# Rock breaker boom for crusher hoppers

**Who needs it and why**
- We keep crushers running at quarries and mines. One oversize rock can block a hopper for hours, and nobody may climb in to free it.
- We need a stationary hydraulic rock breaker boom on a skid, with its hammer, electric power pack and separate control stand.

**Reach**
- Hammer upright, tip anywhere from 4.5 to 6 m from the turning axis, from floor level to 1 m below it.
- A hopper wall up to 2.3 m high may stand 2.8 m from that axis.
- Sweep of 90°, covered in 25 s or less.

**Work**
- 1,000 J a blow, at least 500 blows a minute, for 30 minutes at a stretch.
- The tool also drags loose rock of up to 100 kg.
- Shifting rock can shove the tool sideways. That must not damage the machine.

**Site**
- Skid footprint within 5.6 x 2.9 m; whole machine under 8 t with oil, for the site crane.
- Concrete floor with cast-in M24 anchors, which stray by up to 6 mm.
- 400 V three-phase supply from a 63 A IEC 60309 socket; 22 kW motor power. Plant cooling water is at hand.
- Outdoors, in rain and rock dust.

**Safety**
- One operator, standing off the skid and outside the sweep.
- The boom stays up if power or a hose fails.
- After any stop, nothing runs until start is pressed. The supply can be locked off.

**Making and upkeep**
- 12 a year, from a steel fabrication and machine shop.
- The number doesn't pay for moulds, dies or casting patterns.
- Wearing parts of boom and hammer must be replaceable from our own shop or from catalogues.
- Site crews have hand tools and a grease gun. They change the breaking tool on site.

## Design

## What a blocked hopper asks for

The hard case is the boom stretched out with the hammer on its end. I allow 645 kg for hammer and bracket, 545 for the outer arm, 785 for the middle boom and 850 for the lower one, cylinders included, plus 100 kg of rock at the tip. At full stretch, with the hammer swung right out, this gives about 122 kN m about the turning axis. Slewed sideways, the skid can resist only 7.3 t x 9.81 x 1.31 m = 94 kN m by weight, so the anchors are part of the structure. The foot holes are 36 mm, which gives an M24 anchor its 6 mm each way.

## Getting over the wall

A two-piece boom of 3.5 and 2.8 m would reach every point. But with the tip 1 m down at 6 m, its centre line is only 2.3 m high at the wall, so its lower half hits. Longer pieces would clear it, at the price of a taller machine.

I use three pieces, of 1790, 2880 and 2200 mm, from a shoulder 1090 mm up. The lower boom stands at 55°, the middle one lies nearly level, and its underside passes the wall at about 2.57 m. The price is one more cylinder and its two lines.

## Turning a quarter circle

A geared ring with motor and brake would turn all the way round, which nobody needs. One cylinder on a 605 mm crank gives 100°, and shares its bore, rod and most seals with the lift cylinder. The ring is a bought four-point ball bearing without teeth. Its inner bolts, on the smaller circle, see 4 x 122 / (24 x 0.794) = 26 kN each, against about 170 kN of preload. That takes class 10.9, which the parts list must still name.

Side shoves go into oil. Relief valves in the cylinder's ports open at 75 bar, or 133 kN, so at 6.8 m the tip yields at 133 x 0.605 / 6.8 = 12 kN or less, and at 4.5 m at 18 kN or less. Cushions slow the last 35 mm at each end.

## What each axis must lift

Three cylinders are 150/80 and two 110/70, so five axes need only two seal sizes for pistons and rods. At 170 bar the large one pushes 17,671 mm² x 17 = 300 kN, and the small one pulls 96 kN.

- **Slew:** at 65 bar, at least 22 kN m. Bringing about 70 t m² up to 0.25 rad/s, its fastest, in a second takes 17.
- **Shoulder:** 139 kN m at full stretch, where about 110 is needed. At the top of its travel the lever shrinks to 279 mm: 84 against about 77.
- **Knee:** the tightest. Its 239 mm lever at full stretch gives 72 kN m, against about 68 with the hammer swung right out.
- **Elbow:** 69 kN m with the arm opened, against about 28.
- **Tilt:** 9 to 32 kN m through two rockers and a link; the hammer held level with its rock needs about 8.

The long elbow cylinder is the one that could buckle. Taken as a bare 70 mm rod over its full 2.75 m, it holds 322 kN; at the 180 bar limit it pushes with 171, and a shove can bring 200 before its valve opens at 210 bar.

## Boxes, pins and bushes

The booms are welded boxes of S355 plate, cut in the flat and bent where needed, which takes no special tooling. They are 470, 360 and 300 mm wide, with 15, 10 and 8 mm sides. The middle boom widens into a fork at the elbow, and the outer arm narrows to 200 at both ends. Diaphragms, ribs or a 45 mm thick beam carry the cylinder lugs' load into the sides. Bosses are turned, welded in and then bored in line, because welding pulls them out of true.

Pins are 42CrMo4, induction hardened and ground. Booms and linkage turn on them in phosphor bronze bushes. The pin joining tilt rod, rockers and link is 70 mm: 9.7 kN m of bending over 33.7 cm³ is about 290 MPa at a stall. Lift and knee cylinders swing on bought 80 mm spherical bearings, rated at 400 kN, against 318 kN of push at 180 bar and 371 kN where a shove opens their valves at 210 bar.

## A hammer we can repair

A bought hammer would tie its wearing parts to one supplier. Ours is turned, milled and ground, like the cylinders. Oil at 140 bar and nitrogen at 22 bar drive the piston with (2230 - 1060) x 14 + 3848 x 2.2 = 25 kN. Over 53 mm that is 1.3 kJ before losses. I expect 9.5 m/s from the 22 kg piston, which is 1,000 J. Each blow takes 2230 x 53 = 118 cm³, so 85 l/min allows 720 a minute at most; I expect 570 after losses.

Piston and tool bushes are case-hardened 16MnCr5. Body, sleeve and tool are 42CrMo4. Dowels line up the three body sections: pressed into the lower one, and slipping into holes reamed 16.1 mm above, so that small errors in spacing don't jam the joint.

## Oil, hoses and control

Hydraulic levers at the control stand would bring pressure hoses to the operator. Electric joysticks need only cables, and the valves stay on the tank lid. A 22 kW motor drives a load-sensing pump. It gives 85 l/min at 140 bar, or 19.8 kW, and less flow above that.

Ten hoses rise through the slewing ring. Steel tubes run along the booms, with hoses across the joints. Counterbalance valves sit in the ports of the four boom cylinders, so a burst hose can't drop the boom. The knee's worst load makes about 160 bar. The trade asks for 1.3 times the load, or 208 bar, so they open at 210; 200 would be only 1.25 times. They must be set to more if the first machine's measured load asks for it.

Emergency stop, overload, oil switch and stop button share one latched circuit, which only start closes again. The main switch takes a padlock.

## Building and upkeep

Skid, pedestal, turret and booms are welded, bored and painted first. The ring is bolted on, then the turret from below. Booms and cylinders are pinned on from the turret outward, then the linkage and hammer. Pump, motor and valves are built on the lid and lowered into the tank as one.

Every pivot has a grease nipple. To change the tool, the crew removes two plugs and drives out two retainers.

## Check against the brief

**Reach:** met; about 6.8 m at floor level with the hammer upright, and the 4.5 to 6 m band holds 1 m down. **Wall:** met, 2.57 m against 2.3. **Sweep:** met, 100°; 883 mm of stroke at 47 mm/s takes 19 s, plus a second or two in the cushion, against 25 s.

**Blow energy and rate:** worked out at 1,000 J and 570 a minute; to be tested. **Thirty minutes' hammering:** to be tested. About 12.5 kW becomes heat and the cooler takes 10, so 200 kg of oil should warm by some 12 °C.

**Dragging 100 kg:** to be tested, since the knee has only 5% in hand on estimated weights, and the shoulder 9% at the top of its travel. Both sums must be redone with the finished drawings' weights; an axis that falls short needs a larger bore or a longer lever. **Side shoves:** not met at the two ends of the sweep; to be tested elsewhere. The valves relieve them, except outward at those ends, where the piston sits on its stop. So before release limit switches must end the powered 90° short of the cushions, and the slew cylinder needs a longer stroke to leave a shoved tool room to yield. The turret's neck, which the rod only just clears at full stroke, must be set back to suit. How much room, and what the shorter lever at full stroke costs in torque, has to be worked out. The model doesn't yet have these switches, the longer stroke or the set-back neck. I estimate up to 200 MPa at the welds under the slew cylinder's post. Slewing and shoves load them over and over, so their fatigue life has to be calculated too, and the stool strengthened if it is too short.

**Footprint:** met, 5.06 x 2.62 m over the feet against 5.6 x 2.9. That is wider than an ordinary 2.55 m lorry load. **Mass:** met on estimates; 6.4 t is usual at this reach, but the groups add up to about 7.2 t with oil. Both are under 8 t; weigh the first machine.

**Anchors, supply and motor power:** met; M24 with 6 mm of stray, 400 V, 63 A plug, 22 kW. **Operator's place, holding, restart and lock-off:** met by layout and circuit, holding only once the knee's load pressure is measured; prove them at commissioning. The control stand is 1.5 m to the right of the turning axis and 2.7 m behind it, while the boom sweeps from straight ahead to the left. **Rain and dust:** seals, wipers and drained pockets are provided; to be tested. **Volume, spares and site service:** met, with no moulds, dies or patterns.

Four weak spots remain. Nothing stops the folded tool from striking its own boom but the operator's care, which isn't enough: elbow and tilt need limit switches as well, and the model has none. The ring's dowel holes must be matched to each ring as delivered. Large plates keep square cut edges, which hold paint poorly; the drawings must call for them to be ground round. Hammer oil runs at 7 m/s in the 16 mm bores, so less than the pump's 140 bar reaches the piston. The pressure loss needs working out before release and then measuring; if it costs the blow its 1,000 J, the lines must be wider.

design.py (build123d, millimetres) builds the pieces and their assembly, and ends with product, the parts list, where each made piece names the folder of its shop programs. Its other words: bodies: what moves as one, the first standing still; joins: how the copies of a body hold; joints: a tree, each at 0 in the pose drawn; holds_by: the pair that keeps a setting, or hand, or load; stops: copies that meet at the end of a range; loops: pins that close a linkage; cables: drawn only; order: each copy with the way it comes from, and how far; show: about six seconds of the product at work; stands: false if it is held, hung or bolted down; mounted: what a wall, door or bench holds; digs: goes into the ground; yearly: how many are made in a year; spec: the ratings, loads, sizes and flows of such a product; drives: what moves each axis; tools: tool points with their payload. Part 1 of 6:

FILE: design.py
"""Stationary hydraulic rock breaker boom on a skid, with its power pack and console."""

from collections import defaultdict, namedtuple
from math import acos, atan2, cos, degrees, dist, pi, radians, sin, sqrt, tan

from build123d import *


S355, S235, C45, CRMO = "structural steel S355", "mild steel S235", "steel C45", "alloy steel 42CrMo4"
CASE, IRON, BRONZE, NBR, FOAM = "case-hardening steel 16MnCr5", "ductile iron", "phosphor bronze", "rubber NBR", "foam"
LIGHT, GREY, DARK, BRIGHT, ZINCED = "#b0b0a6 paint", "#84847c paint", "#383836 paint", "steel", "zinc steel"

PITCH = {3: 0.5, 4: 0.7, 5: 0.8, 8: 1.25, 10: 1.5, 12: 1.75, 16: 2, 20: 2.5, 24: 3}
HEXAGON = {8: (13, 5.3), 10: (16, 6.4), 12: (18, 7.5), 16: (24, 10), 20: (30, 12.5), 24: (36, 15)}  # ISO 4017: across flats, head height
PX, NX, PY, NY, PZ, NZ = (1, 0, 0), (-1, 0, 0), (0, 1, 0), (0, -1, 0), (0, 0, 1), (0, 0, -1)
SIDES = (-1, 1)  # near and far
ON_BASE = (Align.CENTER, Align.CENTER, Align.MIN)
WELD_GAP, LAND = 0.4, 10  # root gap, and how far a flange is set in for its fillet weld

# A drilled hole, to the end of its full diameter; "thread" is the tapped length.
Drilling = namedtuple("Drilling", "at along d depth thread pitch", defaults=(0, 0))


def tapping(at, along, d, thread, pitch=None, depth=None):
    pitch = pitch or PITCH[d]
    return Drilling(at, along, d, depth or thread + 2 * pitch, thread, pitch)


def polar(radius, angle):
    return radius * cos(radians(angle)), radius * sin(radians(angle))


def bolt_circle(radius, count, start=0):
    return [polar(radius, start + 360 * i / count) for i in range(count)]


def corners(x, y):
    return [(i * x, j * y) for i in SIDES for j in SIDES]


# ---- Skid: origin on the floor under the slew axis, +y toward the hammer
SKID_HALF, SKID_REAR, SKID_FRONT = 1300, -2640, 2400
SKID_LENGTH = SKID_FRONT - SKID_REAR
FOOT, FOOT_T = 200, 35
ANCHOR_D, ANCHOR_X, ANCHOR_Y = 36, 60, 145  # for cast-in M24 anchors that stray by up to 6, under their ISO 7093 washers
BEAM, BEAM_FLANGE, BEAM_WEB = 200, 15, 10  # HEB 200, welded up from flats
BEAM_X, BEAM_TOP, WEB_HEIGHT = SKID_HALF - BEAM / 2, FOOT_T + BEAM, BEAM - 2 * BEAM_FLANGE
JOIST_TOP, JOIST_HEIGHT, SPAN = BEAM_TOP - BEAM_FLANGE, 150, 2 * BEAM_X - BEAM_WEB
DECK_HALF, DECK_T = SKID_HALF - BEAM, 6
CROSS_Y, CROSS_WIDTH, CROSS_WALL = 480, 300, 16  # 75 MPa under the boom at full reach, 105 MPa at the relief valve
BEARER_X, BEARER_WIDTH, POST_BEAM_Y = 540, 200, -2060
JOIST_WIDTH, JOIST_Y, SHORT_JOIST_Y = 100, (1590, 2320), -1590
SPINE_LENGTH = -POST_BEAM_Y - BEARER_WIDTH / 2 - CROSS_Y - CROSS_WIDTH / 2
STRIP_REAR, STRIP_HEIGHT, STRIP_T = -1170, 135, 12
GRATING_LENGTH, GRATING_HEIGHT, GRATING_Y, GRATING_MESH = 1050, 25, 535, (42, 62)
PLINTH_X, PLINTH_Y, PLINTH_BAR, PLINTH_TOP = 550, 530, 80, 310
PLINTH_BOLTS = (-485, -400, 400, 485)
POST_FRONT, POST_T, POST_WIDTH, POST_FOOT, POST_TOP = -1850, 45, 200, 345, 790
STOOL_Y, STOOL_LENGTH, STOOL_T, STOOL_WALLS, POST_FOOT_T, STAY_T = -1810, 270, 20, (-1910, -1745), 40, 30
STOOL_TOP, STOOL_HALF = POST_FOOT - POST_FOOT_T, CROSS_WIDTH / 2 + STOOL_T

# ---- Pedestal and slewing ring
BASE_TOP, RING_SEAT, SEAT_T = PLINTH_TOP + 35, 492, 24.5
COLUMN_R, COLUMN_T, WELL_R = 442, 12, 420
COLUMN_HEIGHT = RING_SEAT - SEAT_T - BASE_TOP
RIBS, WINDOW_AT, WINDOW_ANGLE, WINDOW_Z, BUNDLE_Z = 16, -57.5, 30, (15, 100), 400
HAND_BAYS, HAND_ANGLE = (4.5, 8.5), 17  # windows between the far ribs, through which the inner ring's bolts are retightened
DRUM_R, DRUM_T, DRUM_BOTTOM, DRUM_HEIGHT = 520, 10, 485, 227
NOTCHES, NOTCH_AT, NOTCH_ANGLE, NOTCH_DEPTH = 18, -125, 11, 76
ROD_SLOT_AT, ROD_SLOT_ANGLE, ROD_SLOT_DEPTH = 3, 154, 112  # lets the slew rod and crank in on the far side
RING_OD, RING_ID, RING_TRACK, RING_HEIGHT, RING_STEP = 955, 755, 855, 54, 9
OUTER_CIRCLE, INNER_CIRCLE, RING_BOLTS = 458, 397, 24
OUTER_BOLTS, INNER_BOLTS = (bolt_circle(radius, RING_BOLTS) for radius in (OUTER_CIRCLE, INNER_CIRCLE))
OUTER_DOWELS, INNER_DOWELS = (bolt_circle(radius, 2, 180 / RING_BOLTS) for radius in (OUTER_CIRCLE, INNER_CIRCLE))
DOWEL_D, DOWEL_LENGTH = 16, 40  # ISO 2338
RING_GRIP, BOLT_SLEEVE_D, BOLT_SLEEVE_BORE = 100, 36, 21  # on its sleeve each M20 clamps five diameters, and 170 kN stretch it by 0.4
DRIVER_HOLES, DRIVER_D = bolt_circle(OUTER_CIRCLE, 4, 27), 46  # in the table: the slew brings one over each outer bolt
SCUPPERS, SCUPPER_AT, SCUPPER_WIDTH, SCUPPER_R = 8, 22.5, 100, 480  # notches in the ring seat, which drain the drum
RING_NIPPLES, EXTENSION = 4, 10  # one hangs over every other notch

# ---- Turret: side views are (forward, height)
NECK_FOOT, NECK_R, NECK_T, NECK_FLAT, NECK_FLAT_AT, NECK_GAP = RING_SEAT + RING_HEIGHT + RING_STEP, 365, 20, 207, -109, 105
TABLE_R, TABLE_BOTTOM, TABLE_TOP, TABLE_FRONT, TABLE_HOSE_WAY = 532, 720, 745, 490, 300
NECK_FLANGE_T, NECK_HOSE_WAY, KEEL_Y, KEEL_DEPTH = 29.5, 280, 175, 90
NECK_HEIGHT = TABLE_BOTTOM - NECK_FOOT - NECK_FLANGE_T
TURRET_HALF, TURRET_T, TURRET_REAR, TURRET_FRONT, TURRET_TOP = 380, 20, -360, 475, 910
INNER_CHEEK, INNER_CHEEK_T, WALL_TOP, WALL_T = 256, 30, 900, 40
TURRET_NOSE, SLOPE_FOOT, SLOPE_TOP = (630, 930), 175, (305, 1080)
SHOULDER, LIFT_ANCHOR = (430, 1090), (630, 670)
LIFT_LUG_T, LIFT_LUG_R, LIFT_LUG_TOP, LIFT_LUG_TAIL, RIB_TOP = 45, 95, 985, 220, 845
TABLE_NOSE = LIFT_ANCHOR[0] - LIFT_LUG_R
SLEW_ANCHOR, SLEW_CRANK, SLEW_CRANK_AT, SLEW_Z = (0, -1765), 605, -45, 650

SLEW_POSE, SHOULDER_POSE, KNEE_POSE, ELBOW_POSE, TILT_POSE = 10, 67, -40, -77.5, 46.5
RANGES = {"slew": (-10, 90), "shoulder": (-65, 12), "knee": (-25, 35), "elbow": (-70, 30), "tilt": (-60, 45)}

# ---- Booms: side views are (along, across) from each one's own pivot; a third number is a radius about that point
LOWER_LENGTH, LOWER_HALF, LOWER_T, FLANGE_T, BEND_R = 1790, 235, 15, 10, 25
KNEE, LIFT_PIN, FRONT_STUD, TOP_STUD = (LOWER_LENGTH, 0), (1710, -290), (2290, -405), (2355, -205)
LOWER_SIDE = [(0, 0, 105), (170, -215), (680, -195), (1300, -300), (*FRONT_STUD, 90), (*TOP_STUD, 105), (*KNEE, 105)]
LOWER_BACK, LOWER_FRONT, LOWER_HEAD, LOWER_HEEL, FRONT_END = 90, -165, 1250, 200, 1725
HEAD_BEAM, HEAD_BEAM_T = (1480, FRONT_END - LAND), 45  # from, to: it lies across the boom behind the shared pin's lugs
KNEE_HOSE_WAY, HOSE_WAY_D, HOSE_WAY_WALL = (1400, 158), 100, 12  # the knee cylinder's hoses cross the box in it
STUD_D, KNEE_PLATE_T = 90, 20
STUD_SCREWS = [(TOP_STUD[0] + x, TOP_STUD[1] + y) for x, y in (polar(66, -70), polar(66, 30))]

MIDDLE_LENGTH, MIDDLE_HALF, MIDDLE_T, FORK_HALF, FORK_ROOT = 2880, 180, 10, 210, 2640
ELBOW, KNEE_ROD_PIN, ELBOW_ANCHOR = (MIDDLE_LENGTH, 0), (1060, 270), (880, 508)  # both cylinder pins
MIDDLE_PLAN = [(-340, MIDDLE_HALF), (2150, MIDDLE_HALF), (2370, FORK_HALF), (2990, FORK_HALF)]  # (along, half width)
HOOD_EDGE = [(1000, 625), (-60, 615), (-315, 210), (-335, -85), (-180, -95)]
BELLY_EDGE = [HOOD_EDGE[-1], (-25, -105), (1100, -50), (2110, -45), (FORK_ROOT, -105)]
SPINE_EDGE = [(FORK_ROOT, 170), (960, 405)]
BELLY_SLOT = (110, 820, 195)  # from, to, width: the knee cylinder passes through
DOUBLER_T, SLOT_DOUBLER = 30, (60, 980)  # inside the fork and round the slot
HAND_HOLE = 130  # in the far side plates, at each inner pin

OUTER_LENGTH, OUTER_HALF, OUTER_T, NOSE_HALF = 2200, 150, 8, 100
WRIST, TAIL_PIN, ROCKER_PIVOT, TILT_ANCHOR = (OUTER_LENGTH, 0), (-775, 165), (1860, 80), (850, 410)
OUTER_PLAN = [(-860, NOSE_HALF), (-660, NOSE_HALF), (-270, OUTER_HALF), (1350, OUTER_HALF), (1740, NOSE_HALF), (2290, NOSE_HALF)]
UNDER_EDGE = [(-700, 80), (-330, 55), (-180, -80), (60, -105), (220, 40), (1600, 10), (2060, -55)]
TOP_EDGE = [(1900, 195), (1615, 265), (1050, 300), (-440, 600), (-700, 340)]
HEEL, THROAT, THROAT_R = UNDER_EDGE[1], UNDER_EDGE[4], 200  # the belly's hollow bends behind and before the elbow
TAIL_EAR, TAIL_DOUBLER_T, DOUBLER_END, DOUBLER_TOP = 85, 20, 420, 160
GUARD_CORNER, BELLY_PAD = (990, 485), (380, 710, 150)  # the pad: from, to, width
ROCKER_LENGTH, LINK_LENGTH, LINK_PIN = 480, 555, (250, -150)
BRACKET_FLOOR, BRACKET_T, BRACKET_LENGTH, BRACKET_HALF, BRACKET_CHEEK, HAMMER_AXIS = -240, 25, 460, 195, 116, 135
MOUNT_BOLTS, MOUNT_X = (-190, -60, 60, 190), 168

# ---- Pivots. A boss holds the pin; a pivot tube holds two flanged bushes that turn on it.
Boss = namedtuple("Boss", "bore outside length")
BOSS_80, BOSS_70, BOSS_60, RAM_BOSS = Boss(80, 140, 80), Boss(70, 130, 70), Boss(60, 120, 50), Boss(80, 135, 55)
CRANK_BOSS, TAIL_BOSS, ROCKER_BOSS = Boss(60, 120, 85), Boss(70, 125, 90), Boss(70, 130, 40)
FOOT_TUBE, KNEE_TUBE, ELBOW_TUBE, NOSE_TUBE, LINK_EYE = Boss(80, 140, 480), Boss(80, 140, 390), Boss(70, 130, 310), Boss(60, 110, 210), Boss(70, 125, 79.5)
BUSH_WALL, BUSH_FLANGE, BUSH_PRESS, BUSH_PLAY, PIN_PLAY, END_PLAY, PIN_NOSE, KEEPER_T = 7.5, 5, 0.1, 0.16, 0.06, 1, 15, 10  # the press closes a bush by 0.09
GREASE_GROOVE, GREASE_DEPTH = 6, 1.5
LIFT_BOSS_AT, LUG_T = 215, 25


def fork_gap(tube):
    """From the middle to the boss beside a pivot tube."""
    return tube.length / 2 + BUSH_FLANGE + END_PLAY


# ---- Cylinders
Size = namedtuple("Size", "bore outside rod collar flange neck eye eye_t foot pin seat ball_w ring_w pocket screw screws nipple", defaults=(75,))  # nipple: degrees from the eye's neck
LARGE = Size(150, 170, 80, 185, 185, 95, 75, 40, 74, 60, 90, 44, 36, 76, 16, tuple(bolt_circle(24, 4)))  # eye for ISO 12240-1 GE60
SMALL = Size(110, 125, 70, 145, 150, 95, 74, 45, 64, 70, 105, 49, 40, 34, 20, ((0, 0),))  # eye for ISO 12240-1 GE70: rated 315 kN, for 171 at a stall
HEAVY = LARGE._replace(neck=110, eye=90, eye_t=45, foot=66, pin=80, seat=120, ball_w=55, ring_w=45)  # eye for ISO 12240-1 GE80: rated 400 kN, for 170 to 260 of weight and 318 at a stall
LIFT_BASE = HEAVY._replace(neck=260, foot=130, nipple=100)
LIFT_EYE_HOLDS = [Drilling((x, 0, LIFT_BASE.eye_t / 2), NZ, 6.6, LIFT_BASE.eye_t + 1) for x in (120, 200)]  # they hold it on the mill's plate
ROOT_FACE = 4  # what a weld's bevels leave
LEAD_IN, LEAD_LENGTH = 4, 7.5  # on the diameter, and along: 15 degrees, for the seals' lips
PILOT_LENGTH, PILOT_CUT, PILOT_PLAY = 10, 0.8, 0.06  # the barrel's end is turned true to its bore, and centres the collar
CAP_T, CAP_SPIGOT, COLLAR_LENGTH, GLAND_LENGTH, OVERRUN = 50, 6, 100, 118, 1
PISTON_LENGTH, ROD_SOCKET, PISTON_GROOVES, SOCKET_GROOVE = 70, 24, (10, 49), 55
SEAL_WALL, SEAL_HEIGHT, SEAL_GROOVE = 7.5, 10, 10.4
WIPER_WALL, WIPER_GROOVE, WIPER_RIM, WIPER_MOUTH, WIPER_HEIGHT = 4, 5, 2, 4, 8  # ISO 6195 A: the housing opens to the rod + 4, and the lip stands out of it
GLAND_NOSE, GLAND_RING, GLAND_LAND, GLAND_THREAD, GLAND_SEAL, GLAND_WIPER = 40, 46, 60, 68, 70, GLAND_LENGTH - WIPER_RIM - WIPER_GROOVE
CUSHION_LENGTH, CUSHION_D, CUSHION_LAND, CUSHION_PLAY = 35, 95, 12, (0.08, 0.24)  # the slew piston's spigot; its play at root and tip
SPEAR_D, SPEAR_PLAY, SPEAR_HEAD, SPEAR_FLOAT = 20, (0.3, 1.2), (25, 5), 0.4  # the same at the cap's end; the head: diameter, thickness
COLLAR_SEAT, CUSHION_RING, PISTON_HOLE = 9, 3, 22
CHECK_D, CHECK_LENGTH, CHECK_SUNK, GLAND_CHECK, CAP_CHECK = 14, 12, 2, 61, 45  # the cushions' check valves, and how far each lies off the axis
BEARING_PRESS = 0.06  # the outer rings' interference in the eyes
CORD, CORD_DEPTH, CORD_GROOVE = 4, 3.2, 4.8
OIL_BAR, SLEW_BAR, SPOOL_LITRES = 180, 75, 50  # pressure limits; oil a minute through one spool, fully open
PORT_D, PORT_PITCH, PORT_AT, SPOT_FACE = 22, 1.5, 24, (32, 2.5)  # ISO 9974 M22 x 1.5
VALVE_BODY, VALVE_LIFT, VALVE_STUB, PILOT_D = (44, 36, 37), 24, 70, 8


def eye_gap(size):
    return size.ball_w / 2 + END_PLAY


EYE_OFFSET = eye_gap(HEAVY)  # the lift and knee cylinders lie side by side on one pin
Pin = namedtuple("Pin", "d grip keepers", defaults=(1,))  # grip: over the outer bosses
SHOULDER_PIN = Pin(80, 2 * (fork_gap(FOOT_TUBE) + 2 * BOSS_80.length + 4))
KNEE_PIN = Pin(80, 2 * (fork_gap(KNEE_TUBE) + BOSS_80.length))
ELBOW_PIN = Pin(70, 2 * (fork_gap(ELBOW_TUBE) + BOSS_70.length))
BRACKET_PIN = Pin(60, 2 * (fork_gap(NOSE_TUBE) + BOSS_60.length))
ROCKER_PIN = BRACKET_PIN._replace(keepers=2)
LINK_TOP_PIN = Pin(70, 2 * (fork_gap(NOSE_TUBE) + ROCKER_BOSS.length), 2)  # the stalled tilt cylinder bends it with 10 kN m: 290 MPa
SHARED_PIN = Pin(80, 2 * (LIFT_BOSS_AT + RAM_BOSS.length))
ANCHOR_PIN, KNEE_RAM_PIN = (Pin(80, 2 * (eye_gap(HEAVY) + boss.length)) for boss in (BOSS_80, RAM_BOSS))
LARGE_PIN, CRANK_PIN = (Pin(60, 2 * (eye_gap(LARGE) + boss.length)) for boss in (BOSS_60, CRANK_BOSS))
SMALL_PIN, TAIL_END_PIN = (Pin(70, 2 * (eye_gap(SMALL) + boss.length)) for boss in (ROCKER_BOSS, TAIL_BOSS))  # the stalled elbow cylinder bends the second with 235 MPa

# ---- Oil lines
TUBE_D, TUBE_WALL, TUBE_BEND, TUBE_PITCH, TUBE_LIFT, CLAMP_T, SADDLE_PLAY = 20, 2, 60, 50, 25, 20, 0.25
UNION_NUT = 36  # ISO 8434-1 20S: across flats; it turns in a circle of 42
# The hose is compact two-wire, bore 16, for 225 bar and bends down to R75. It is laid at R100 or more, and the joints flex it to R90 at the least.
HOSE_D, HOSE_END, HOSE_SOCKET, BUNDLE_PITCH, POWER_D, CONTROL_D = 24, 100, 15, 30, 20, 14
TRAY_X, TRAY_WIDTH, TRAY_Y = 350, 180, (-2020, -545)
COMB = [(i - 3.5) * TUBE_PITCH for i in range(8)]
TWIN = COMB[3:5]
COMB_SCREWS = [z + TUBE_PITCH / 2 for z in COMB[::2]]  # one screw squeezes each pair of tubes
LOWER_TUBES, OUTER_TUBES, OUTER_TUBE_LINE = (290, 1180), (340, 1420), 120
# On the lower boom the nuts of neighbouring lines are staggered, so that a spanner has 40 free all round each axis
STAGGER, COMB_LIFT, COMB_CLAMPS = 70, 40, (335, 960)
LOWER_ENDS = [tuple(x - STAGGER * (i % 2) for x in LOWER_TUBES) for i in range(7)] + [(LOWER_TUBES[0] - STAGGER, LOWER_TUBES[1] + STAGGER)]  # the last runs past the lifting eye
SIDE_RUN = Pos(0, 425) * Rot(0, 0, -6.5)
UPPER_TUBE = [(-135, -115, 0), (-100, TWIN[1], 0), (2160, TWIN[1], 0), (2380, 0, 30), (2560, -20, 30)]
UNDER_TUBE = [(-85, -160, 0), (-50, TWIN[0], 0), (2160, TWIN[0], 0), (2380, -50, 30), (2560, -70, 30)]
HOOD_KINK, HOOD_TUBE_END, HOOD_TUBE_TOP = (530, 610), 680, 680
GUARD_SPAN, GUARD_HALF, GUARD_TOP = (780, 1140), 115, 720

# ---- Hammer: z from the underside of its bracket, +y forward
BODY, CRADLE_T, CRADLE_HALF, CRADLE_BOTTOM = 200, 25, 155, -975
CROSS_BOLTS = [(side * 116, z) for z in (-130, -670, -930) for side in SIDES]
CRADLE_WINDOW, CRADLE_WINDOW_AT = (110, 40), (-50, -685)
KEY_D, KEY_DEPTH, KEY_Z = 50, 20, (-820, -180)
NOSE_Z, BLOCK_Z, BACK_Z, BACK_LENGTH = -1255, -675, -265, 170
FRONT_LENGTH, BLOCK_LENGTH = BLOCK_Z - NOSE_Z, BACK_Z - BLOCK_Z
TIE_RODS, TIE_D, TIE_SCREWED, TIE_LENGTH, TIE_THREAD, TIE_NUT = corners(76, 56), 24, 40, 672, 60, 21.5
BODY_DOWELS = [(side * 78, 0) for side in SIDES]
DOWEL_SLIP_D = 16.1  # reamed: each pair of dowels is pressed into the section below, and the section above slips over it
GAS_D, GAS_DEPTH = 96, 140
RAM_LOWER, RAM_LAND, RAM_UPPER, RAM_PLAY, RAM_FILLET = 80, 88, 70, 0.08, 1.2
RAM_BOTTOM, RAM_LANDS, RAM_TOP, RAM_LIFT = -150, (120, 170, 205, 240), 440, 53  # from the block's underside, at the blow
RAM_GROOVES, RAM_GROOVE_DEPTH = [(low + high) / 2 + 9 * i for low, high in (RAM_LANDS[:2], RAM_LANDS[2:]) for i in (-1, 0, 1)], 0.8  # they even out the oil round the lands
BORE_STEP, SLEEVE_Z, SLEEVE_D, GALLERY_D = 100, 320, 110, 112
# Under the supply gallery the bore cushions a blank blow. The two drains lead what leaks along the piston to the return, so its seals see only that pressure.
GALLERIES = {"supply": (115, 141), "pilot": (172, 182), "return": (195, 207), "drive": (260, 310), "lower drain": (48, 60), "upper drain": (342, 354)}
BLOCK_SEALS, SLEEVE_SEALS, GAS_SEAL, SLEEVE_RINGS = (20, 35), (40, 54), 70, (10, 46)
DRAIN_GALLERY_D, DRAIN_RAMP = 113, 5  # the sleeve's lower O-ring passes the upper drain on ramps of 17 degrees
STEP_GROOVE, DRAIN_HOLE = 6.3, 5  # ISO 7425-2
VALVE_Z, VALVE_HEIGHT, VALVE_WIDTH, VALVE_DEPTH, VALVE_GALLERY, OIL_WAY = 30, 350, 160, 74.5, 40, 25
ADAPTER_NECK, ADAPTER_NUT, ADAPTER_TOP = 22, 40, 100  # the hose adapters' hexagons stand above the spool cap, where a spanner swings free
VALVE_SCREWS = [(side * 66, z) for side in SIDES for z in (85, 165, 285, 366)]
OIL_WAYS = {"supply": (VALVE_GALLERY, OIL_WAY), "pilot": (0, 8), "drive": (0, OIL_WAY),
            **{way: (-VALVE_GALLERY, 11) for way in ("return", "lower drain", "upper drain")}}  # across, diameter
SPOOL_D, SPOOL_WAIST, SPOOL_STEM, SPOOL_PLAY, SPOOL_STROKE, SPOOL_FLOOR = 30, 16, 20, 0.04, 14, 164
SPOOL_LANDS, SPOOL_GALLERIES, SPOOL_GALLERY_D = (184, 256.5, 299.5, 338), [(245, 263), (272, 298), (307, 333)], 42  # return, drive, supply
SPOOL_RETURN, SPOOL_FEED, SPOOL_DRAIN, LATCH_D = 250, 320, 348, 3
ACCUMULATOR_D, ACCUMULATOR_T, ACCUMULATOR_SCREWS = 170, 60, corners(48, 48)
NECK_D, NECK_TOP, CONE_TOP, COLLAR_D, COLLAR_HEIGHT = 160, 185, 310, 245, 170
LOCK_Z, LOCK_ANGLES, LOCK_HOLE, LOCK_GROOVE, LOCK_LENGTH = 75, (45, 135), 17, 98, 60
TOOL_D, TOOL_TIP, TOOL_LENGTH, TOOL_POINT, TOOL_STUB, TOOL_FLOAT = 80, -1850, 985, 130, (68, 50), 40
RETAINER_D, RETAINER_X, RETAINER_Z, RETAINER_PLAY = 32, 42, 122, 0.5
PLUG_THREAD, PLUG_LENGTH, PLUG_SEAT, PLUG_SEAT_D, DRIFT_D = 36, 16, 102, 44, 12  # DIN 908 M36 x 1.5
RETAINER_FLOOR = 76
RETAINER_ENDS = (PLUG_LENGTH - PLUG_SEAT + 0.3, RETAINER_FLOOR + 0.5)  # the far end's chamfer lies in the drill's cone
TOOL_FLAT, NOTCH_R = RETAINER_X - RETAINER_D / 2 - RETAINER_PLAY, RETAINER_D / 2
FLAT_LENGTH, FLAT_MIDDLE = RETAINER_D + TOOL_FLOAT, NOSE_Z + RETAINER_Z - TOOL_FLOAT / 2 - TOOL_TIP
LOWER_BUSH, UPPER_BUSH, UPPER_BUSH_Z, THRUST_LIP, TOOL_PRESS = Boss(81, 106, 100), Boss(81, 100, 135), 270, 25, 0.1

# ---- Power pack: from the middle of the tank, z from the floor
TANK_AT, TANK_LENGTH, TANK_WIDTH, TANK_WALL, TANK_CORNER = (605, -2240), 1090, 560, 4, 45
TANK_FLOOR, TANK_RIM, RIM_T, GASKET_T, LID_T = JOIST_TOP + 46, 762, 12, 2, 15
GASKET_SET = 0.8 * GASKET_T  # as the screws squeeze it
LID_TOP = TANK_RIM + RIM_T + GASKET_SET + LID_T
RUNNER_X, RUNNER_BOLTS = (-390, 390), (-315, 315)
LID_SCREWS = [(x, side * 255) for x in (-480, -310, -110, 110, 300, 480) for side in SIDES] + [(-520, 0), (520, 0)]
MANHOLE, MANHOLE_D, COVER_D, COVER_SCREWS = (40, 490), 140, 220, bolt_circle(92, 8)
GAUGE_X, GAUGE_Z, DRAIN, DRAW_OFF = -20, (610, 737), (-190, 330), (465, 385)  # oil samples are drawn above the sludge
SKIRT_Y, SKIRT_TOP, SKIRT_T = (-70, 275), 350, 6
JUNCTION, JUNCTION_SIZE = (-165, 645), (130, 170, 120)
MOTOR_AT, MOTOR_HEIGHT, BELL_T, BELL_DEPTH, BELL_HOLE = (-215, 0), 475, 20, 170, 360
MOTOR_BOLTS, BELL_BOLTS, PUMP_BOLTS = bolt_circle(150, 4, 45), bolt_circle(215, 8, 22.5), [(0, -73), (0, 73)]  # IEC 180 flange; SAE B flange
BANK_AT, BANK_FEET, BANK_PORTS, PORT_ROWS = (335, -175), corners(158, 42), [50 * i for i in range(-2, 3)], (75, 125)
STACK_AT, STACK_FEET = (110, -35), corners(35, 72)
FILTER_AT, RETURN_AT, COOLER_AT, BREATHER_AT, SWITCH_AT = (25, 210), (460, 175), (460, -15), (-440, -170), (-440, 200)
SENSE_AT, SENSE_D = (35, -150), 14  # the load-sensing line passes the lid
HEAD_SCREWS, HEAD_HOLE = bolt_circle(48, 2, 90), 72
FITTING_D = 33  # M33 x 2 ports in tank and lid

# ---- Console: side views are (depth from the back, height)
CONSOLE_AT, CONSOLE_TURN, CONSOLE_WIDTH, CONSOLE_T, CONSOLE_FOOT = (1500, -2668), -56, 500, 3, 50
CONSOLE_SIDE = [(0, CONSOLE_FOOT), (250, CONSOLE_FOOT), (365, 800), (0, 890)]
LIP, DOOR_LAP, DOOR_T, DOOR_SCREWS, PANEL_AT, PANEL_T = 70, 40, 3, (-221, 221), (21, 520), 5
DOOR_FOAM, DOOR_GAP = 6, 4.2  # the door's closed-cell gasket, free and squeezed
JAMB_WIDTH, HINGES = 42, (-220, 220)
HINGE_D, HINGE_LENGTH, HINGE_PIN, HINGE_LIFT, HINGE_RING = 12, 60, 7, 22, 1
SWITCH_PLACE = (190, 300)  # the main switch, in the side that faces away
CONTROL_HOLE = 22.5  # IEC 60947-5-1
GLANDS = [(100, 170), (145, 110), (190, 170), (235, 110)]  # height, across
BOARD_SIZE, BOARD_AT, BOARD_HOLES, STANDOFF = (160, 80), (110, 110), [(x, side * 35) for x in (-75, 60) for side in SIDES], 10
TERMINAL_PITCH, TERMINALS = 5.08, {"J1": (-66, -32, 2), "J2": (-52, 32, 8), "J3": (-54, -32, 8), "J4": (-5, 32, 12), "J5": (-5, -32, 12)}  # left pole x, y; poles
SUPPLY_AT, STARTER_AT, SUPPLY_SCREWS, STARTER_SCREWS = (-120, 110), (0, -80), [(-85, 0), (85, 0)], [(0, -88), (0, 88)]
AMPLIFIER_AT, AMPLIFIER_SCREWS = (-140, -60), [(-75, 0), (75, 0)]


# ======== Shapes that many pieces share

PIECES = {}


def name_of(make):
    return make.__name__.removeprefix("make_").replace("_", " ").capitalize()


def made(material, finish, **more):
    """Lists a piece that the shop makes."""
    def enter(make):
        PIECES[name_of(make)] = {"folder": make.__name__.removeprefix("make_"), "material": material, "finish": finish, **more}
        return make
    return enter


def bought(name, finish=None, **more):
    """Lists a standard part or a unit that is sold as such."""
    def enter(make):
        PIECES[name_of(make)] = {"bought": name, **({"finish": finish} if finish else {}), **more}
        return make
    return enter


def thread(male, d, pitch, z0, z1, at=(0, 0)):
    return {"male": male, "d": d, "pitch": pitch, "from": [*at, z0], "to": [*at, z1]}


def outline(stops):
    """A face that runs anticlockwise through corners (x, y) and round circles (x, y, radius)."""
    stops = [(Vector(s[:2]), s[2] if len(s) > 2 else 0) for s in stops]
    pairs = list(zip(stops, stops[1:] + stops[:1]))
    normals = [degrees(atan2((b - a).Y, (b - a).X) - acos((ra - rb) / (b - a).length)) for (a, ra), (b, rb) in pairs]
    with BuildSketch() as sketch:
        with BuildLine():
            for i, ((a, ra), (b, rb)) in enumerate(pairs):
                if ra:
                    CenterArc(a, ra, normals[i - 1], (normals[i] - normals[i - 1]) % 360)
                Line(a + polar(ra, normals[i]), b + polar(rb, normals[i]))
        make_face()
    return sketch.sketch


def oblong(width, height, radius=0):
    """Stops for a centred rectangle."""
    return [(i * (width / 2 - radius), j * (height / 2 - radius), radius) for i, j in ((-1, -1), (1, -1), (1, 1), (-1, 1))]


def pierced(stops, holes=()):
    """An outline with round holes (x, y, diameter)."""
    with BuildSketch() as sketch:
        add(outline(stops))
        for x, y, d in holes:
            with Locations((x, y)):
                Circle(d / 2, mode=Mode.SUBTRACT)
    return sketch.sketch


def seat(at, boss):
    """The hole that a boss is welded into."""
    return (*at, boss.outside + WELD_GAP)


def half_section(profile):
    """A turned profile of (diameter, z), ready to revolve."""
    with BuildSketch(Plane.XZ) as sketch:
        Polygon(*[(d / 2, z) for d, z in profile], align=None)
    return sketch.sketch


def drills(drillings):
    """What the drills and taps take away."""
    cuts = []
    for at, along, d, depth, tapped, pitch in drillings:
        core = d - pitch
        mouth = [(d, -1), (d, tapped), (core, tapped)] if tapped else [(d, -1)]
        section = half_section([(0, -1), *mouth, (core, depth), (0, depth + 0.3 * core)]).face()
        cuts.append(Plane(at, z_dir=along) * Solid.revolve(section, 360, Axis.Z))
    return cuts


def plate(stops, thickness, holes=(), drillings=()):
    """A flat plate, with its middle plane at z = 0."""
    with BuildPart() as part:
        extrude(pierced(stops, holes), amount=thickness / 2, both=True)
        for cut in drills(drillings):
            add(cut, mode=Mode.SUBTRACT)
    return part.part


def disc(outside, bore, thickness, holes=(), drillings=()):
    """A round plate on z = 0."""
    with BuildPart() as part:
        with BuildSketch():
            Circle(outside / 2)
            for x, y, d in [*holes, (0, 0, bore)] if bore else holes:
                with Locations((x, y)):
                    Circle(d / 2, mode=Mode.SUBTRACT)
        extrude(amount=thickness)
        for cut in drills(drillings):
            add(cut, mode=Mode.SUBTRACT)
    return part.part


def bar(width, height, length, wall=0, drillings=()):
    """A length of flat bar, or with a wall of hollow section, from z = 0."""
    with BuildPart() as part:
        with BuildSketch():
            if wall:
                RectangleRounded(width, height, 2 * wall)
                RectangleRounded(width - 2 * wall, height - 2 * wall, wall, mode=Mode.SUBTRACT)
            else:
                Rectangle(width, height)
        extrude(amount=length)
        for cut in drills(drillings):
            add(cut, mode=Mode.SUBTRACT)
    return part.part


def turned(outside, inside=(), grooves=(), drillings=()):
    """A piece turned about Z. Both profiles are (diameter, z) with z rising; a groove is (diameter, other diameter, z, width)."""
    inside = inside or [(0, outside[0][1]), (0, outside[-1][1])]
    with BuildPart() as part:
        revolve(half_section([*outside, *reversed(inside)]), Axis.Z)
        for a, b, z, width in grooves:
            revolve(half_section([(a, z), (b, z), (b, z + width), (a, z + width)]), Axis.Z, mode=Mode.SUBTRACT)
        for cut in drills(drillings):
            add(cut, mode=Mode.SUBTRACT)
    return part.part


def shaft(d, start, end, lead=1):
    """A diameter with a chamfer at each end."""
    return [(d - 2 * lead, start), (d, start + lead), (d, end - lead), (d - 2 * lead, end)]


def bore(d, start, end, lead=1):
    """A bore with a lead-in at each end."""
    return [(d + 2 * lead, start), (d, start + lead), (d, end - lead), (d + 2 * lead, end)]


def rolled(radius, thickness, height, cuts=(), gap=0):
    """A rolled shell with its seam or gap at +x; cuts are (angle, width in degrees, from z, to z)."""
    with BuildPart() as part:
        with BuildSketch(Plane.XZ.rotated((0, 0, gap / 2))):
            with Locations((radius - thickness / 2, height / 2)):
                Rectangle(thickness, height)
        revolve(axis=Axis.Z, revolution_arc=360 - gap)
        for angle, width, low, high in cuts:
            with BuildSketch(Plane.XZ.rotated((0, 0, angle - width / 2))):
                with Locations((radius, (low + high) / 2)):
                    Rectangle(4 * thickness, high - low)
            revolve(axis=Axis.Z, revolution_arc=width, mode=Mode.SUBTRACT)
    return part.part


def inset(points, by):
    """A line of corners, moved to its left."""
    points = [Vector(p) for p in points]
    lefts = [Vector(PZ).cross((b - a).normalized()) for a, b in zip(points, points[1:])]
    return [tuple(p + (a + b) * by / (1 + a.dot(b)))[:2] for p, a, b in zip(points, lefts[:1] + lefts, lefts + lefts[-1:])]


def level(points, x):
    """The y of a line of corners at x."""
    points = sorted(points)
    (x0, y0), (x1, y1) = next((pair for pair in zip(points, points[1:]) if x <= pair[1][0]), points[-2:])
    return y0 + (y1 - y0) * (x - x0) / (x1 - x0)


def toward(a, b, distance):
    return tuple(p + (q - p) * distance / dist(a, b) for p, q in zip(a, b))


def aim(a, b):
    """A frame at a, with its X toward b."""
    return Pos(*a) * Rot(0, 0, degrees(atan2(b[1] - a[1], b[0] - a[0])))


class Strip:
    """Plate that is bent along a path: the corners (x, y) of its middle, with one inside radius. Its width runs along Z.
    In the blank, x is the distance along the path and y the width."""

    def __init__(self, path, thickness, radius=BEND_R):
        points = [Vector(p) for p in path]
        ways = [(b - a).normalized() for a, b in zip(points, points[1:])]
        k = 0.38 if radius <= thickness else 0.43 if radius <= 3 * thickness else 0.5
        self.path, self.thickness, self.flats, self.bends, self.length = path, thickness, [], [], 0.0
        here = points[0]
        for corner, way, after in zip(points[1:], ways, ways[1:] + ways[-1:]):
            angle = atan2(way.cross(after).Z, way.dot(after))
            setback = (radius + thickness / 2) * tan(abs(angle) / 2)
            run, allowance = (corner - here).length - setback, abs(angle) * (radius + k * thickness)
            self.flats.append((self.length, self.length + run, here, way))
            if angle:
                self.bends.append((self.length + run + allowance / 2, degrees(angle), radius, k))
            self.length += run + allowance
            here = corner + after * setback

    def at(self, x):
        """The distance along the blank at which the path passes x."""
        start, _, here, way = next((f for f in reversed(self.flats) if (x - f[2].X) * f[3].X >= 0), self.flats[0])
        return start + (x - here.X) / way.X

    def plane(self, distance):
        """Where the blank's underside lies, for the flat at that distance."""
        start, _, here, way = [flat for flat in self.flats if flat[0] <= distance + 1e-6][-1]
        up = way.cross(Vector(PZ))
        return Plane(here - way * start - up * self.thickness / 2, way, up)

    def plain(self, width, holes=()):
        """A blank of one width."""
        return pierced([(0, -width / 2), (self.length, -width / 2), (self.length, width / 2), (0, width / 2)], holes)

    def between(self, plan, wall):
        """A blank that fits between two side plates, whose outsides follow the plan; where they taper it leaves a root gap."""
        stations = [(s, here.X + way.X * (s - start)) for start, end, here, way in self.flats for s in (start, end)]
        ends = sorted((self.path[0][0], self.path[-1][0]))
        stations += [(self.at(x), x) for x, _ in plan if ends[0] < x < ends[1]]
        edge = sorted((s, level(plan, x) - wall - WELD_GAP * (level(plan, x - 5) != level(plan, x + 5))) for s, x in stations)
        return outline([*((s, -half) for s, half in edge), *reversed(edge)])

    def fold(self, blank):
        """The blank, bent."""
        face, t, solids = blank.face(), self.thickness, []

        def band(start, end):
            return (face & Face.make_rect(end - start, 9000, Plane(((start + end) / 2, 0, 0)))).faces()

        for start, end, _, _ in self.flats:
            solids += [Solid.extrude(f, (0, 0, t)).transform_shape(self.plane(start).reverse_transform) for f in band(start, end)]
        for (start, end, _, _), (middle, angle, radius, _) in zip(self.flats, self.bends):
            plane = self.plane(start)
            axis = Axis(plane.from_local_coords((end, 0, -radius if angle > 0 else t + radius)), (0, 0, angle))
            for zone in band(end, 2 * middle - end):
                first, last = ([f(v.Y for v in zone.vertices() if abs(v.X - x) < 1e-4) for f in (min, max)] for x in (end, 2 * middle - end))
                sections = []
                for share in (0, 0.25, 0.5, 0.75, 1):
                    low, high = (a + (b - a) * share for a, b in zip(first, last))
                    section = Wire.make_polygon([plane.from_local_coords((end, y, z)) for y, z in ((low, 0), (high, 0), (high, t), (low, t))])
                    sections.append(section.rotate(axis, abs(angle) * share))
                solids.append(Solid.revolve(Face(sections[0]), abs(angle), axis) if dist(first, last) < 1e-4 else Solid.make_loft(sections))
        with BuildPart() as part:
            add(solids[0].fuse(*solids[1:], tol=1e-4) if self.bends else solids[0])
        return part.part


def side_strip(plan, thickness, side):
    """A boom's side plate seen from above."""
    return Strip([(x, -side * (half - thickness / 2)) for x, half in plan], thickness)


def side_blank(strip, stops, holes):
    return pierced([(strip.at(x), *rest) for x, *rest in stops], [(strip.at(x), y, d) for x, y, d in holes])


def stand(pin, strip):
    """The frame of a lug that stands on a flange, and its height to the pin."""
    slope = aim(*[(x, level(strip.path, x)) for x in (pin[0] - 1, pin[0] + 1)])
    height = (slope.inverse() * Pos(*pin)).position.Y
    return Pos(*pin) * Rot(0, 0, slope.orientation.Z + (180 if height < 0 else 0)), abs(height) - strip.thickness / 2


def lug(pin, strip, boss, back, front):
    height = stand(pin, strip)[1]
    return plate([(-back, -height), (front, -height), (0, 0, boss.outside / 2 + 16), (-back, 25 - height)], LUG_T, [seat((0, 0), boss)])


def web_span(x, bottom, top):
    """Where a diaphragm, 8 thick, meets the flanges."""
    low = max(level(inset(sorted(bottom.path), bottom.thickness / 2), x + dx) for dx in (-4, 4))
    high = min(level(inset(sorted(top.path), -top.thickness / 2), x + dx) for dx in (-4, 4))
    return low, high


def diaphragm(x, bottom, top, half):
    low, high = web_span(x, bottom, top)
    return plate(oblong(2 * half, high - low), 8, [(0, 0, 20)])  # with a vent


# ======== Frames. In a boom's frame X runs to the next pivot and Z along the pins, toward the far side.

def spot(frame, *point):
    return tuple((frame * Pos(*point)).position)


def heading(frame, way):
    return tuple(round(v, 9) for v in (Vector(spot(frame, *way)) - frame.position).normalized())


def swung(pivot, angle, point):
    return spot(Pos(*pivot) * Rot(0, 0, angle), *point)[:2]


def rocker_tip(tilt):
    """Where rockers, link and tilt rod meet, in the outer arm's frame."""
    foot = swung(WRIST, TILT_POSE + tilt, LINK_PIN)
    reach = dist(ROCKER_PIVOT, foot)
    angle = degrees(acos((ROCKER_LENGTH ** 2 + reach ** 2 - LINK_LENGTH ** 2) / (2 * ROCKER_LENGTH * reach)))
    return spot(aim(ROCKER_PIVOT, foot), *polar(ROCKER_LENGTH, angle))[:2]


def round_nose(corner, way):
    """Where a flange that comes from this corner lies on the wrist's tube."""
    radius = (NOSE_TUBE.outside + OUTER_T) / 2
    return spot(aim(WRIST, corner), *polar(radius, way * degrees(acos(radius / dist(WRIST, corner)))))[:2]


def facing(at, z, x=None):
    return Plane(origin=at, x_dir=x, z_dir=z).location


FLIP, NIPPLE_DOWN = Rot(180, 0, 0), Rot(0, 0, -90)
TABLE = Rot(0, 0, SLEW_POSE)
TURRET = TABLE * Plane.YZ.location
LOWER = TURRET * Pos(*SHOULDER) * Rot(0, 0, SHOULDER_POSE)
MIDDLE = LOWER * Pos(*KNEE) * Rot(0, 0, KNEE_POSE)
OUTER = MIDDLE * Pos(*ELBOW) * Rot(0, 0, ELBOW_POSE)
BRACKET = OUTER * Pos(*WRIST) * Rot(0, 0, TILT_POSE)
ROCKER = OUTER * aim(ROCKER_PIVOT, rocker_tip(0))
LINK = OUTER * aim(rocker_tip(0), swung(WRIST, TILT_POSE, LINK_PIN))
HAMMER = BRACKET * facing((HAMMER_AXIS, BRACKET_FLOOR - BRACKET_T, 0), PY, PZ)
TANK = Pos(*TANK_AT)
CONSOLE = Pos(*CONSOLE_AT) * Rot(0, 0, CONSOLE_TURN) * Plane.XZ.location


class Ram:
    """A cylinder from its anchor to a pin that moves with an axis. The axis's range gives the stroke, and so barrel and rod."""

    def __init__(self, axis, size, frame, anchor, pin, ports, base=None, tip=None):
        self.axis, self.size, self.ports, self.base, self.tip = axis, size, ports, base or size, tip or size
        self.neck = self.base.neck
        self.ends = sorted(RANGES[axis], key=lambda angle: dist(anchor, pin(angle)))
        closed, opened = (dist(anchor, pin(angle)) for angle in self.ends)
        self.frame, self.length = frame * aim(anchor, pin(0)), dist(anchor, pin(0))
        self.stroke = round(opened - closed) + 2 * OVERRUN
        self.barrel = CAP_SPIGOT + PISTON_LENGTH + self.stroke
        floor = self.neck + CAP_T + CAP_SPIGOT
        self.rod = round(closed) - OVERRUN - floor - PISTON_LENGTH + ROD_SOCKET - self.tip.neck
        self.piston_at = self.length - self.tip.neck - self.rod + ROD_SOCKET - PISTON_LENGTH
        self.collar_at = self.neck + CAP_T + self.barrel
        self.travel = [floor - self.piston_at, floor - self.piston_at + self.stroke]

    def station(self, x, port=0):
        """The frame of a turned piece at x: Z along the rod, X through a port."""
        return Rot(self.ports[port], 0, 0) * facing((x, 0, 0), PX, PY)

    def valve(self, port):
        """The frame of the holding valve in the cap's port (0) or the collar's (1); its hose leaves along X."""
        x, d = ((self.neck, self.size.outside), (self.collar_at, self.size.collar))[port]
        return self.station(x, port) * facing((d / 2 - SPOT_FACE[1], 0, PORT_AT), PX, PZ if port == 0 and self.axis in ("slew", "elbow") else NZ)


SLEW_RAM = Ram("slew", LARGE, Pos(0, 0, SLEW_Z), SLEW_ANCHOR, lambda a: polar(SLEW_CRANK, SLEW_CRANK_AT + SLEW_POSE + a), (190, 190))
LIFT_RAM = Ram("shoulder", LARGE, TURRET * Pos(0, 0, EYE_OFFSET), LIFT_ANCHOR, lambda a: swung(SHOULDER, SHOULDER_POSE + a, LIFT_PIN), (105, 70), LIFT_BASE, HEAVY)
KNEE_RAM = Ram("knee", LARGE, LOWER * Pos(0, 0, -EYE_OFFSET), LIFT_PIN, lambda a: swung(KNEE, KNEE_POSE + a, KNEE_ROD_PIN), (160, 180), HEAVY, HEAVY)
ELBOW_RAM = Ram("elbow", SMALL, MIDDLE, ELBOW_ANCHOR, lambda a: swung(ELBOW, ELBOW_POSE + a, TAIL_PIN), (90, 65))
TILT_RAM = Ram("tilt", SMALL, OUTER, TILT_ANCHOR, rocker_tip, (15, 60))
RAMS = (SLEW_RAM, LIFT_RAM, KNEE_RAM, ELBOW_RAM, TILT_RAM)

# Flanges of the boxes
SET_IN = LAND + FLANGE_T / 2
HEAD_SLOPE = [(LOWER_HEAD + 2 * LAND, LOWER_BACK), *((HEAD_BEAM[0] + lap, LOWER_FRONT + HEAD_BEAM_T + FLANGE_T) for lap in (0, 80))]  # it laps onto the head beam
BACK_STRIP = Strip([toward((0, 0), (LOWER_HEEL, LOWER_BACK), FOOT_TUBE.outside / 2), (LOWER_HEEL, LOWER_BACK), *HEAD_SLOPE], FLANGE_T)
FRONT_STRIP = Strip([toward((0, 0), (LOWER_HEEL, -LOWER_BACK), FOOT_TUBE.outside / 2), (LOWER_HEEL, -LOWER_BACK), (700, LOWER_FRONT), (FRONT_END, LOWER_FRONT)], FLANGE_T)
HOOD_STRIP, BELLY_STRIP = Strip(inset(HOOD_EDGE, SET_IN), FLANGE_T), Strip(inset(BELLY_EDGE, SET_IN), FLANGE_T)

SPINE_STRIP = Strip(inset([SPINE_EDGE[0], (-30, level(SPINE_EDGE, -30))], SET_IN), FLANGE_T)
UNDER_PATH, TOP_PATH = inset(UNDER_EDGE, SET_IN), inset(TOP_EDGE, SET_IN)
UNDER_STRIP = Strip([*UNDER_PATH, round_nose(UNDER_PATH[-1], 1)], OUTER_T)
TOP_STRIP = Strip([round_nose(TOP_PATH[0], -1), *TOP_PATH], OUTER_T)
MIDDLE_STRIPS = {side: side_strip(MIDDLE_PLAN, MIDDLE_T, side) for side in SIDES}
OUTER_STRIPS = {side: side_strip(OUTER_PLAN, OUTER_T, side) for side in SIDES}
LOWER_WEBS, MIDDLE_WEBS, OUTER_WEBS = (760, LOWER_HEAD), (1260, 2000, FORK_ROOT - 20), (THROAT[0] + 2, 650, 890, 1745, HEEL[0])  # diaphragms, one behind each end of a lug and on each hollow bend
MIDDLE_RIBS, RIB_DEPTH, RIB_T = (665, 850), 90, 20  # in their stead, where the knee cylinder passes
BELLY_GUN_WAYS, HOOD_GUN_WAY = [(-90, 0, 70), (1160, -EYE_OFFSET, 90)], (895, 0, 50)  # along, across, diameter: holes for the grease gun
KNEE_NIPPLE = aim((0, 0), (BELLY_GUN_WAYS[0][0], level(BELLY_STRIP.path, BELLY_GUN_WAYS[0][0])))
COVER_STRIP = Strip([(TURRET_REAR + TURRET_T, TURRET_TOP - 5), (SLOPE_FOOT + 3, TURRET_TOP - 5), SLOPE_TOP], FLANGE_T)
NOSE_STRIP = Strip(inset([toward((TURRET_FRONT, TABLE_TOP), TURRET_NOSE, 5), TURRET_NOSE, (535, 1100)], SET_IN), FLANGE_T)
TANK_X, TANK_Y = (TANK_LENGTH - TANK_WALL) / 2, (TANK_WIDTH - TANK_WALL) / 2
TANK_STRIP = Strip([(-TANK_X, TANK_WIDTH / 2), (-TANK_X, -TANK_Y), (TANK_X, -TANK_Y), (TANK_X, TANK_WIDTH / 2)], TANK_WALL, TANK_CORNER)
SILL_STRIP = Strip(inset([(CONSOLE_T, CONSOLE_FOOT), CONSOLE_SIDE[1], toward(*CONSOLE_SIDE[1:3], LIP)], CONSOLE_T / 2), CONSOLE_T, 4)
DESK_STRIP = Strip(inset([toward(CONSOLE_SIDE[2], CONSOLE_SIDE[1], LIP), *CONSOLE_SIDE[2:], CONSOLE_SIDE[0]], CONSOLE_T / 2), CONSOLE_T, 4)


# ======== Skid

@made(S355, GREY)
def make_top_flange():
    return bar(BEAM, BEAM_FLANGE, SKID_LENGTH)


ANCHOR_HOLES = [Drilling((side * ANCHOR_X, BEAM_FLANGE / 2, z), NY, ANCHOR_D, BEAM_FLANGE + 1) for side in SIDES for z in (ANCHOR_Y, SKID_LENGTH - ANCHOR_Y)]


@made(S355, GREY)
def make_bottom_flange():
    return bar(BEAM, BEAM_FLANGE, SKID_LENGTH, drillings=ANCHOR_HOLES)


@made(S355, GREY)
def make_beam_web():
    return bar(BEAM_WEB, WEB_HEIGHT, SKID_LENGTH)


@made(S355, GREY)
def make_beam_stiffener():
    return plate(oblong(80, WEB_HEIGHT), BEAM_WEB)


FOOT_HOLES = [Drilling((side * ANCHOR_X, FOOT / 2 - LAND - ANCHOR_Y, FOOT_T / 2), NZ, ANCHOR_D, FOOT_T + 1) for side in SIDES]


@made(S355, DARK)
def make_foot():
    return plate(oblong(BEAM + 2 * LAND, FOOT), FOOT_T, drillings=FOOT_HOLES)


@made(S355, GREY)
def make_edge_strip():
    return bar(STRIP_T, STRIP_HEIGHT, SKID_FRONT - STRIP_REAR)


@made(S355, GREY)
def make_cross_beam():
    return bar(CROSS_WIDTH, JOIST_HEIGHT, SPAN, CROSS_WALL)


@made(S355, GREY)
def make_bearer():
    return bar(BEARER_WIDTH, JOIST_HEIGHT, 2 * CROSS_Y - CROSS_WIDTH, wall=8)


@made(S355, GREY)
def make_spine():
    """The slew post bends it with 55 kN m, which come in through its side walls: 90 MPa."""
    return bar(CROSS_WIDTH, JOIST_HEIGHT, SPINE_LENGTH, CROSS_WALL)


@made(S355, GREY)
def make_post_beam():
    """Holds the spine's rear end against 44 kN up or down: 80 MPa."""
    return bar(BEARER_WIDTH, JOIST_HEIGHT, SPAN, wall=12)


@made(S355, GREY)
def make_joist():
    return bar(JOIST_WIDTH, JOIST_HEIGHT, SPAN, wall=6)


@made(S355, GREY)
def make_short_joist():
    return bar(JOIST_WIDTH, JOIST_HEIGHT, (SPAN - CROSS_WIDTH) / 2, wall=6)


@made(S355, GREY)
def make_rear_rail():
    return bar(80, 50, SPAN, wall=5)


@made(S355, LIGHT)
def make_front_deck():
    return plate(oblong(2 * DECK_HALF, SKID_FRONT - GRATING_Y - GRATING_LENGTH - LAND), DECK_T)


@made(S355, LIGHT)
def make_side_deck():
    return plate(oblong(DECK_HALF - BEARER_X - BEARER_WIDTH / 2, 2 * (GRATING_Y - LAND)), DECK_T)


@made(S355, LIGHT)
def make_hose_tray():
    return bar(TRAY_WIDTH, DECK_T, TRAY_Y[1] - TRAY_Y[0])


def grating(width, notch=None):
    """A banded panel from the origin; a notch takes away all beyond its corner (x, y)."""
    columns, rows = round(width / GRATING_MESH[0]), round(GRATING_LENGTH / GRATING_MESH[1])
    dx, dy = (width - 6) / columns, (GRATING_LENGTH - 6) / rows
    cells = [(3 + (i + 0.5) * dx, 3 + (j + 0.5) * dy) for i in range(columns) for j in range(rows)]
    with BuildSketch() as band:
        Rectangle(width, GRATING_LENGTH, align=Align.MIN)
        if notch:
            with Locations(notch):
                Rectangle(width, GRATING_LENGTH, align=Align.MIN, mode=Mode.SUBTRACT)
            cells = [(x, y) for x, y in cells if x + dx / 2 < notch[0] or y + dy / 2 < notch[1]]
    mesh = Face(band.face().outer_wire(), [Wire.make_rect(dx - 4, dy - 4, Plane((*at, 0))) for at in cells])
    return Solid.extrude(mesh, (0, 0, GRATING_HEIGHT))


@bought("pressed steel grating panel 1095 x 1050 x 25", "#55554f paint", material="steel", grams=36000)
def make_grating():
    return grating(DECK_HALF - 5)


@bought("pressed steel grating panel 1140 x 1050 x 25, notched", "#55554f paint", material="steel", grams=37000)
def make_rear_grating():
    return grating(DECK_HALF + 40, (DECK_HALF - STOOL_HALF - 2 * LAND, 670))


PLINTH_HEIGHT = PLINTH_TOP - JOIST_TOP
PLINTH_HOLES = [tapping((0, PLINTH_HEIGHT / 2, PLINTH_Y + y), NY, 24, 42) for y in PLINTH_BOLTS]


@made(S355, GREY)
def make_plinth_bar():
    return bar(PLINTH_BAR, PLINTH_HEIGHT, 2 * PLINTH_Y, drillings=PLINTH_HOLES)


@made(S355, GREY)
def make_plinth_end():
    return bar(20, PLINTH_HEIGHT, 2 * (PLINTH_X - PLINTH_BAR))


@made(S355, LIGHT)
def make_plinth_gusset():
    return plate([(0, 0), (72, 0), (72, 12), (10, PLINTH_HEIGHT - 4), (0, PLINTH_HEIGHT - 4)], 20)


@made(S355, GREY)
def make_spine_diaphragm():
    """One lies under each cross wall of the stool. They are welded in from the spine's open end."""
    return plate(oblong(*(size - 2 * CROSS_WALL - WELD_GAP for size in (CROSS_WIDTH, JOIST_HEIGHT)), CROSS_WALL), STOOL_T, [(0, 0, 20)])


@made(S355, GREY)
def make_stool_cheek():
    """It laps the spine's side wall, so that the post's moment passes by the top wall: 150 to 200 MPa at the weld's toe under 133 kN."""
    half, bottom = STOOL_LENGTH / 2, JOIST_TOP - JOIST_HEIGHT + 2 * CROSS_WALL
    return plate([(-half, bottom), (half, bottom), (half, STOOL_TOP), (-half, STOOL_TOP)], STOOL_T)


@made(S355, GREY)
def make_post_stool():
    """A cross wall between the cheeks."""
    return plate(oblong(CROSS_WIDTH, STOOL_TOP - JOIST_TOP), STOOL_T)


@made(S355, GREY)
def make_post_foot():
    return plate(oblong(2 * STOOL_HALF, STOOL_LENGTH + 2 * LAND), POST_FOOT_T)


@made(S355, GREY)
def make_post():
    return bar(POST_WIDTH, POST_T, POST_TOP - POST_FOOT)


@made(S355, GREY)
def make_post_rib():
    return plate([(-55, POST_FOOT), (0, POST_FOOT), (0, POST_TOP - 15), (-15, POST_TOP - 15)], 25)


LUG_UNDER = SLEW_Z - eye_gap(LARGE) - (BOSS_60.length + LUG_T) / 2


@made(S355, GREY)
def make_post_stay():
    return plate([(0, POST_FOOT), (120, POST_FOOT), (75, 490), (100, LUG_UNDER), (0, LUG_UNDER)], STAY_T)


@made(S355, GREY)
def make_post_lug():
    back, half = POST_FRONT - SLEW_ANCHOR[1], POST_WIDTH / 2
    return plate([(-half, back), (half, back), (half, 15), (0, 0, 78), (-half, 15)], LUG_T, [seat((0, 0), BOSS_60)])


BEARER_HOLES = [tapping((0, y, 10), NZ, 16, 24) for y in RUNNER_BOLTS]


@made(S355, GREY)
def make_tank_bearer():
    rear = SKID_REAR + 30 - TANK_AT[1]
    return plate([(-40, rear), (40, rear), (40, 345), (-40, 345)], 20, drillings=BEARER_HOLES)


# ======== Pedestal and turret

BASE_T = BASE_TOP - PLINTH_TOP
BASE_HOLES = [Drilling((side * (PLINTH_X - PLINTH_BAR / 2), y, BASE_T / 2), NZ, 26, BASE_T + 1) for side in SIDES for y in PLINTH_BOLTS]


@made(S355, LIGHT)
def make_pedestal_plate():
    return plate(oblong(2 * PLINTH_X, 2 * PLINTH_Y, 20), BASE_T, [(0, 0, 2 * WELL_R)], BASE_HOLES)


COLUMN = dict(radius=COLUMN_R, thickness=COLUMN_T, height=COLUMN_HEIGHT,
              cuts=[(180, WINDOW_ANGLE, *WINDOW_Z), *(((180 + 360 * bay / RIBS) % 360, HAND_ANGLE, *WINDOW_Z) for bay in HAND_BAYS)])
NOTCH_ANGLES = [a for i in range(NOTCHES) if ROD_SLOT_ANGLE / 2 < (a := (NOTCH_AT - ROD_SLOT_AT + 360 * i / NOTCHES) % 360) < 360 - ROD_SLOT_ANGLE / 2]
DRUM = dict(radius=DRUM_R, thickness=DRUM_T, height=DRUM_HEIGHT,
            cuts=[(0, ROD_SLOT_ANGLE, DRUM_HEIGHT - ROD_SLOT_DEPTH, DRUM_HEIGHT + 1), *[(a, NOTCH_ANGLE, DRUM_HEIGHT - NOTCH_DEPTH, DRUM_HEIGHT + 1) for a in NOTCH_ANGLES]])
NECK = dict(radius=NECK_R, thickness=NECK_T, height=NECK_HEIGHT, gap=NECK_GAP)


@made(S355, GREY)
def make_column():
    return rolled(**COLUMN)


@made(S355, LIGHT)
def make_column_rib():
    return plate([(0, 0), (82, 0), (82, 12), (14, 95), (0, 95)], 15)


SEAT_HOLES = [tapping((*at, SEAT_T), NZ, 20, SEAT_T + 5) for at in OUTER_BOLTS]
NECK_HOLES = [tapping((*at, 0), PZ, 20, NECK_FLANGE_T + 5) for at in INNER_BOLTS]
SEAT_DOWELS, NECK_DOWELS = ([Drilling((*at, t), NZ, DOWEL_D, t + 3) for at in dowels] for dowels, t in ((OUTER_DOWELS, SEAT_T), (INNER_DOWELS, NECK_FLANGE_T)))


@made(S355, GREY)
def make_ring_seat():
    """Rain and fines fall out through the notches in its rim, and the grease gun reaches up through them."""
    radius = DRUM_R - DRUM_T
    with BuildPart() as part:
        add(disc(2 * radius, 2 * WELL_R, SEAT_T, drillings=SEAT_HOLES + SEAT_DOWELS))
        with BuildSketch():
            with PolarLocations(radius, SCUPPERS, SCUPPER_AT):
                RectangleRounded(2 * (radius - SCUPPER_R), SCUPPER_WIDTH, LAND)
        extrude(amount=SEAT_T, mode=Mode.SUBTRACT)
    return part.part


@made(S355, LIGHT)
def make_drum():
    return rolled(**DRUM)


SLEWING_RING = "four-point ball slewing ring 755 x 955 x 63, sealed, without gear, through holes for M20, dowel holes and four grease ports M10 x 1"
RING_PORTS = [Rot(0, 0, SCUPPER_AT + 360 * i / RING_NIPPLES) * facing((RING_OD / 2, 0, (RING_HEIGHT + RING_STEP) / 2), PX, NZ) for i in range(RING_NIPPLES)]
RING_GREASE_WAY = [(4, (RING_TRACK - RING_OD) / 2), (4, -9), (10, -9), (10, 1)]
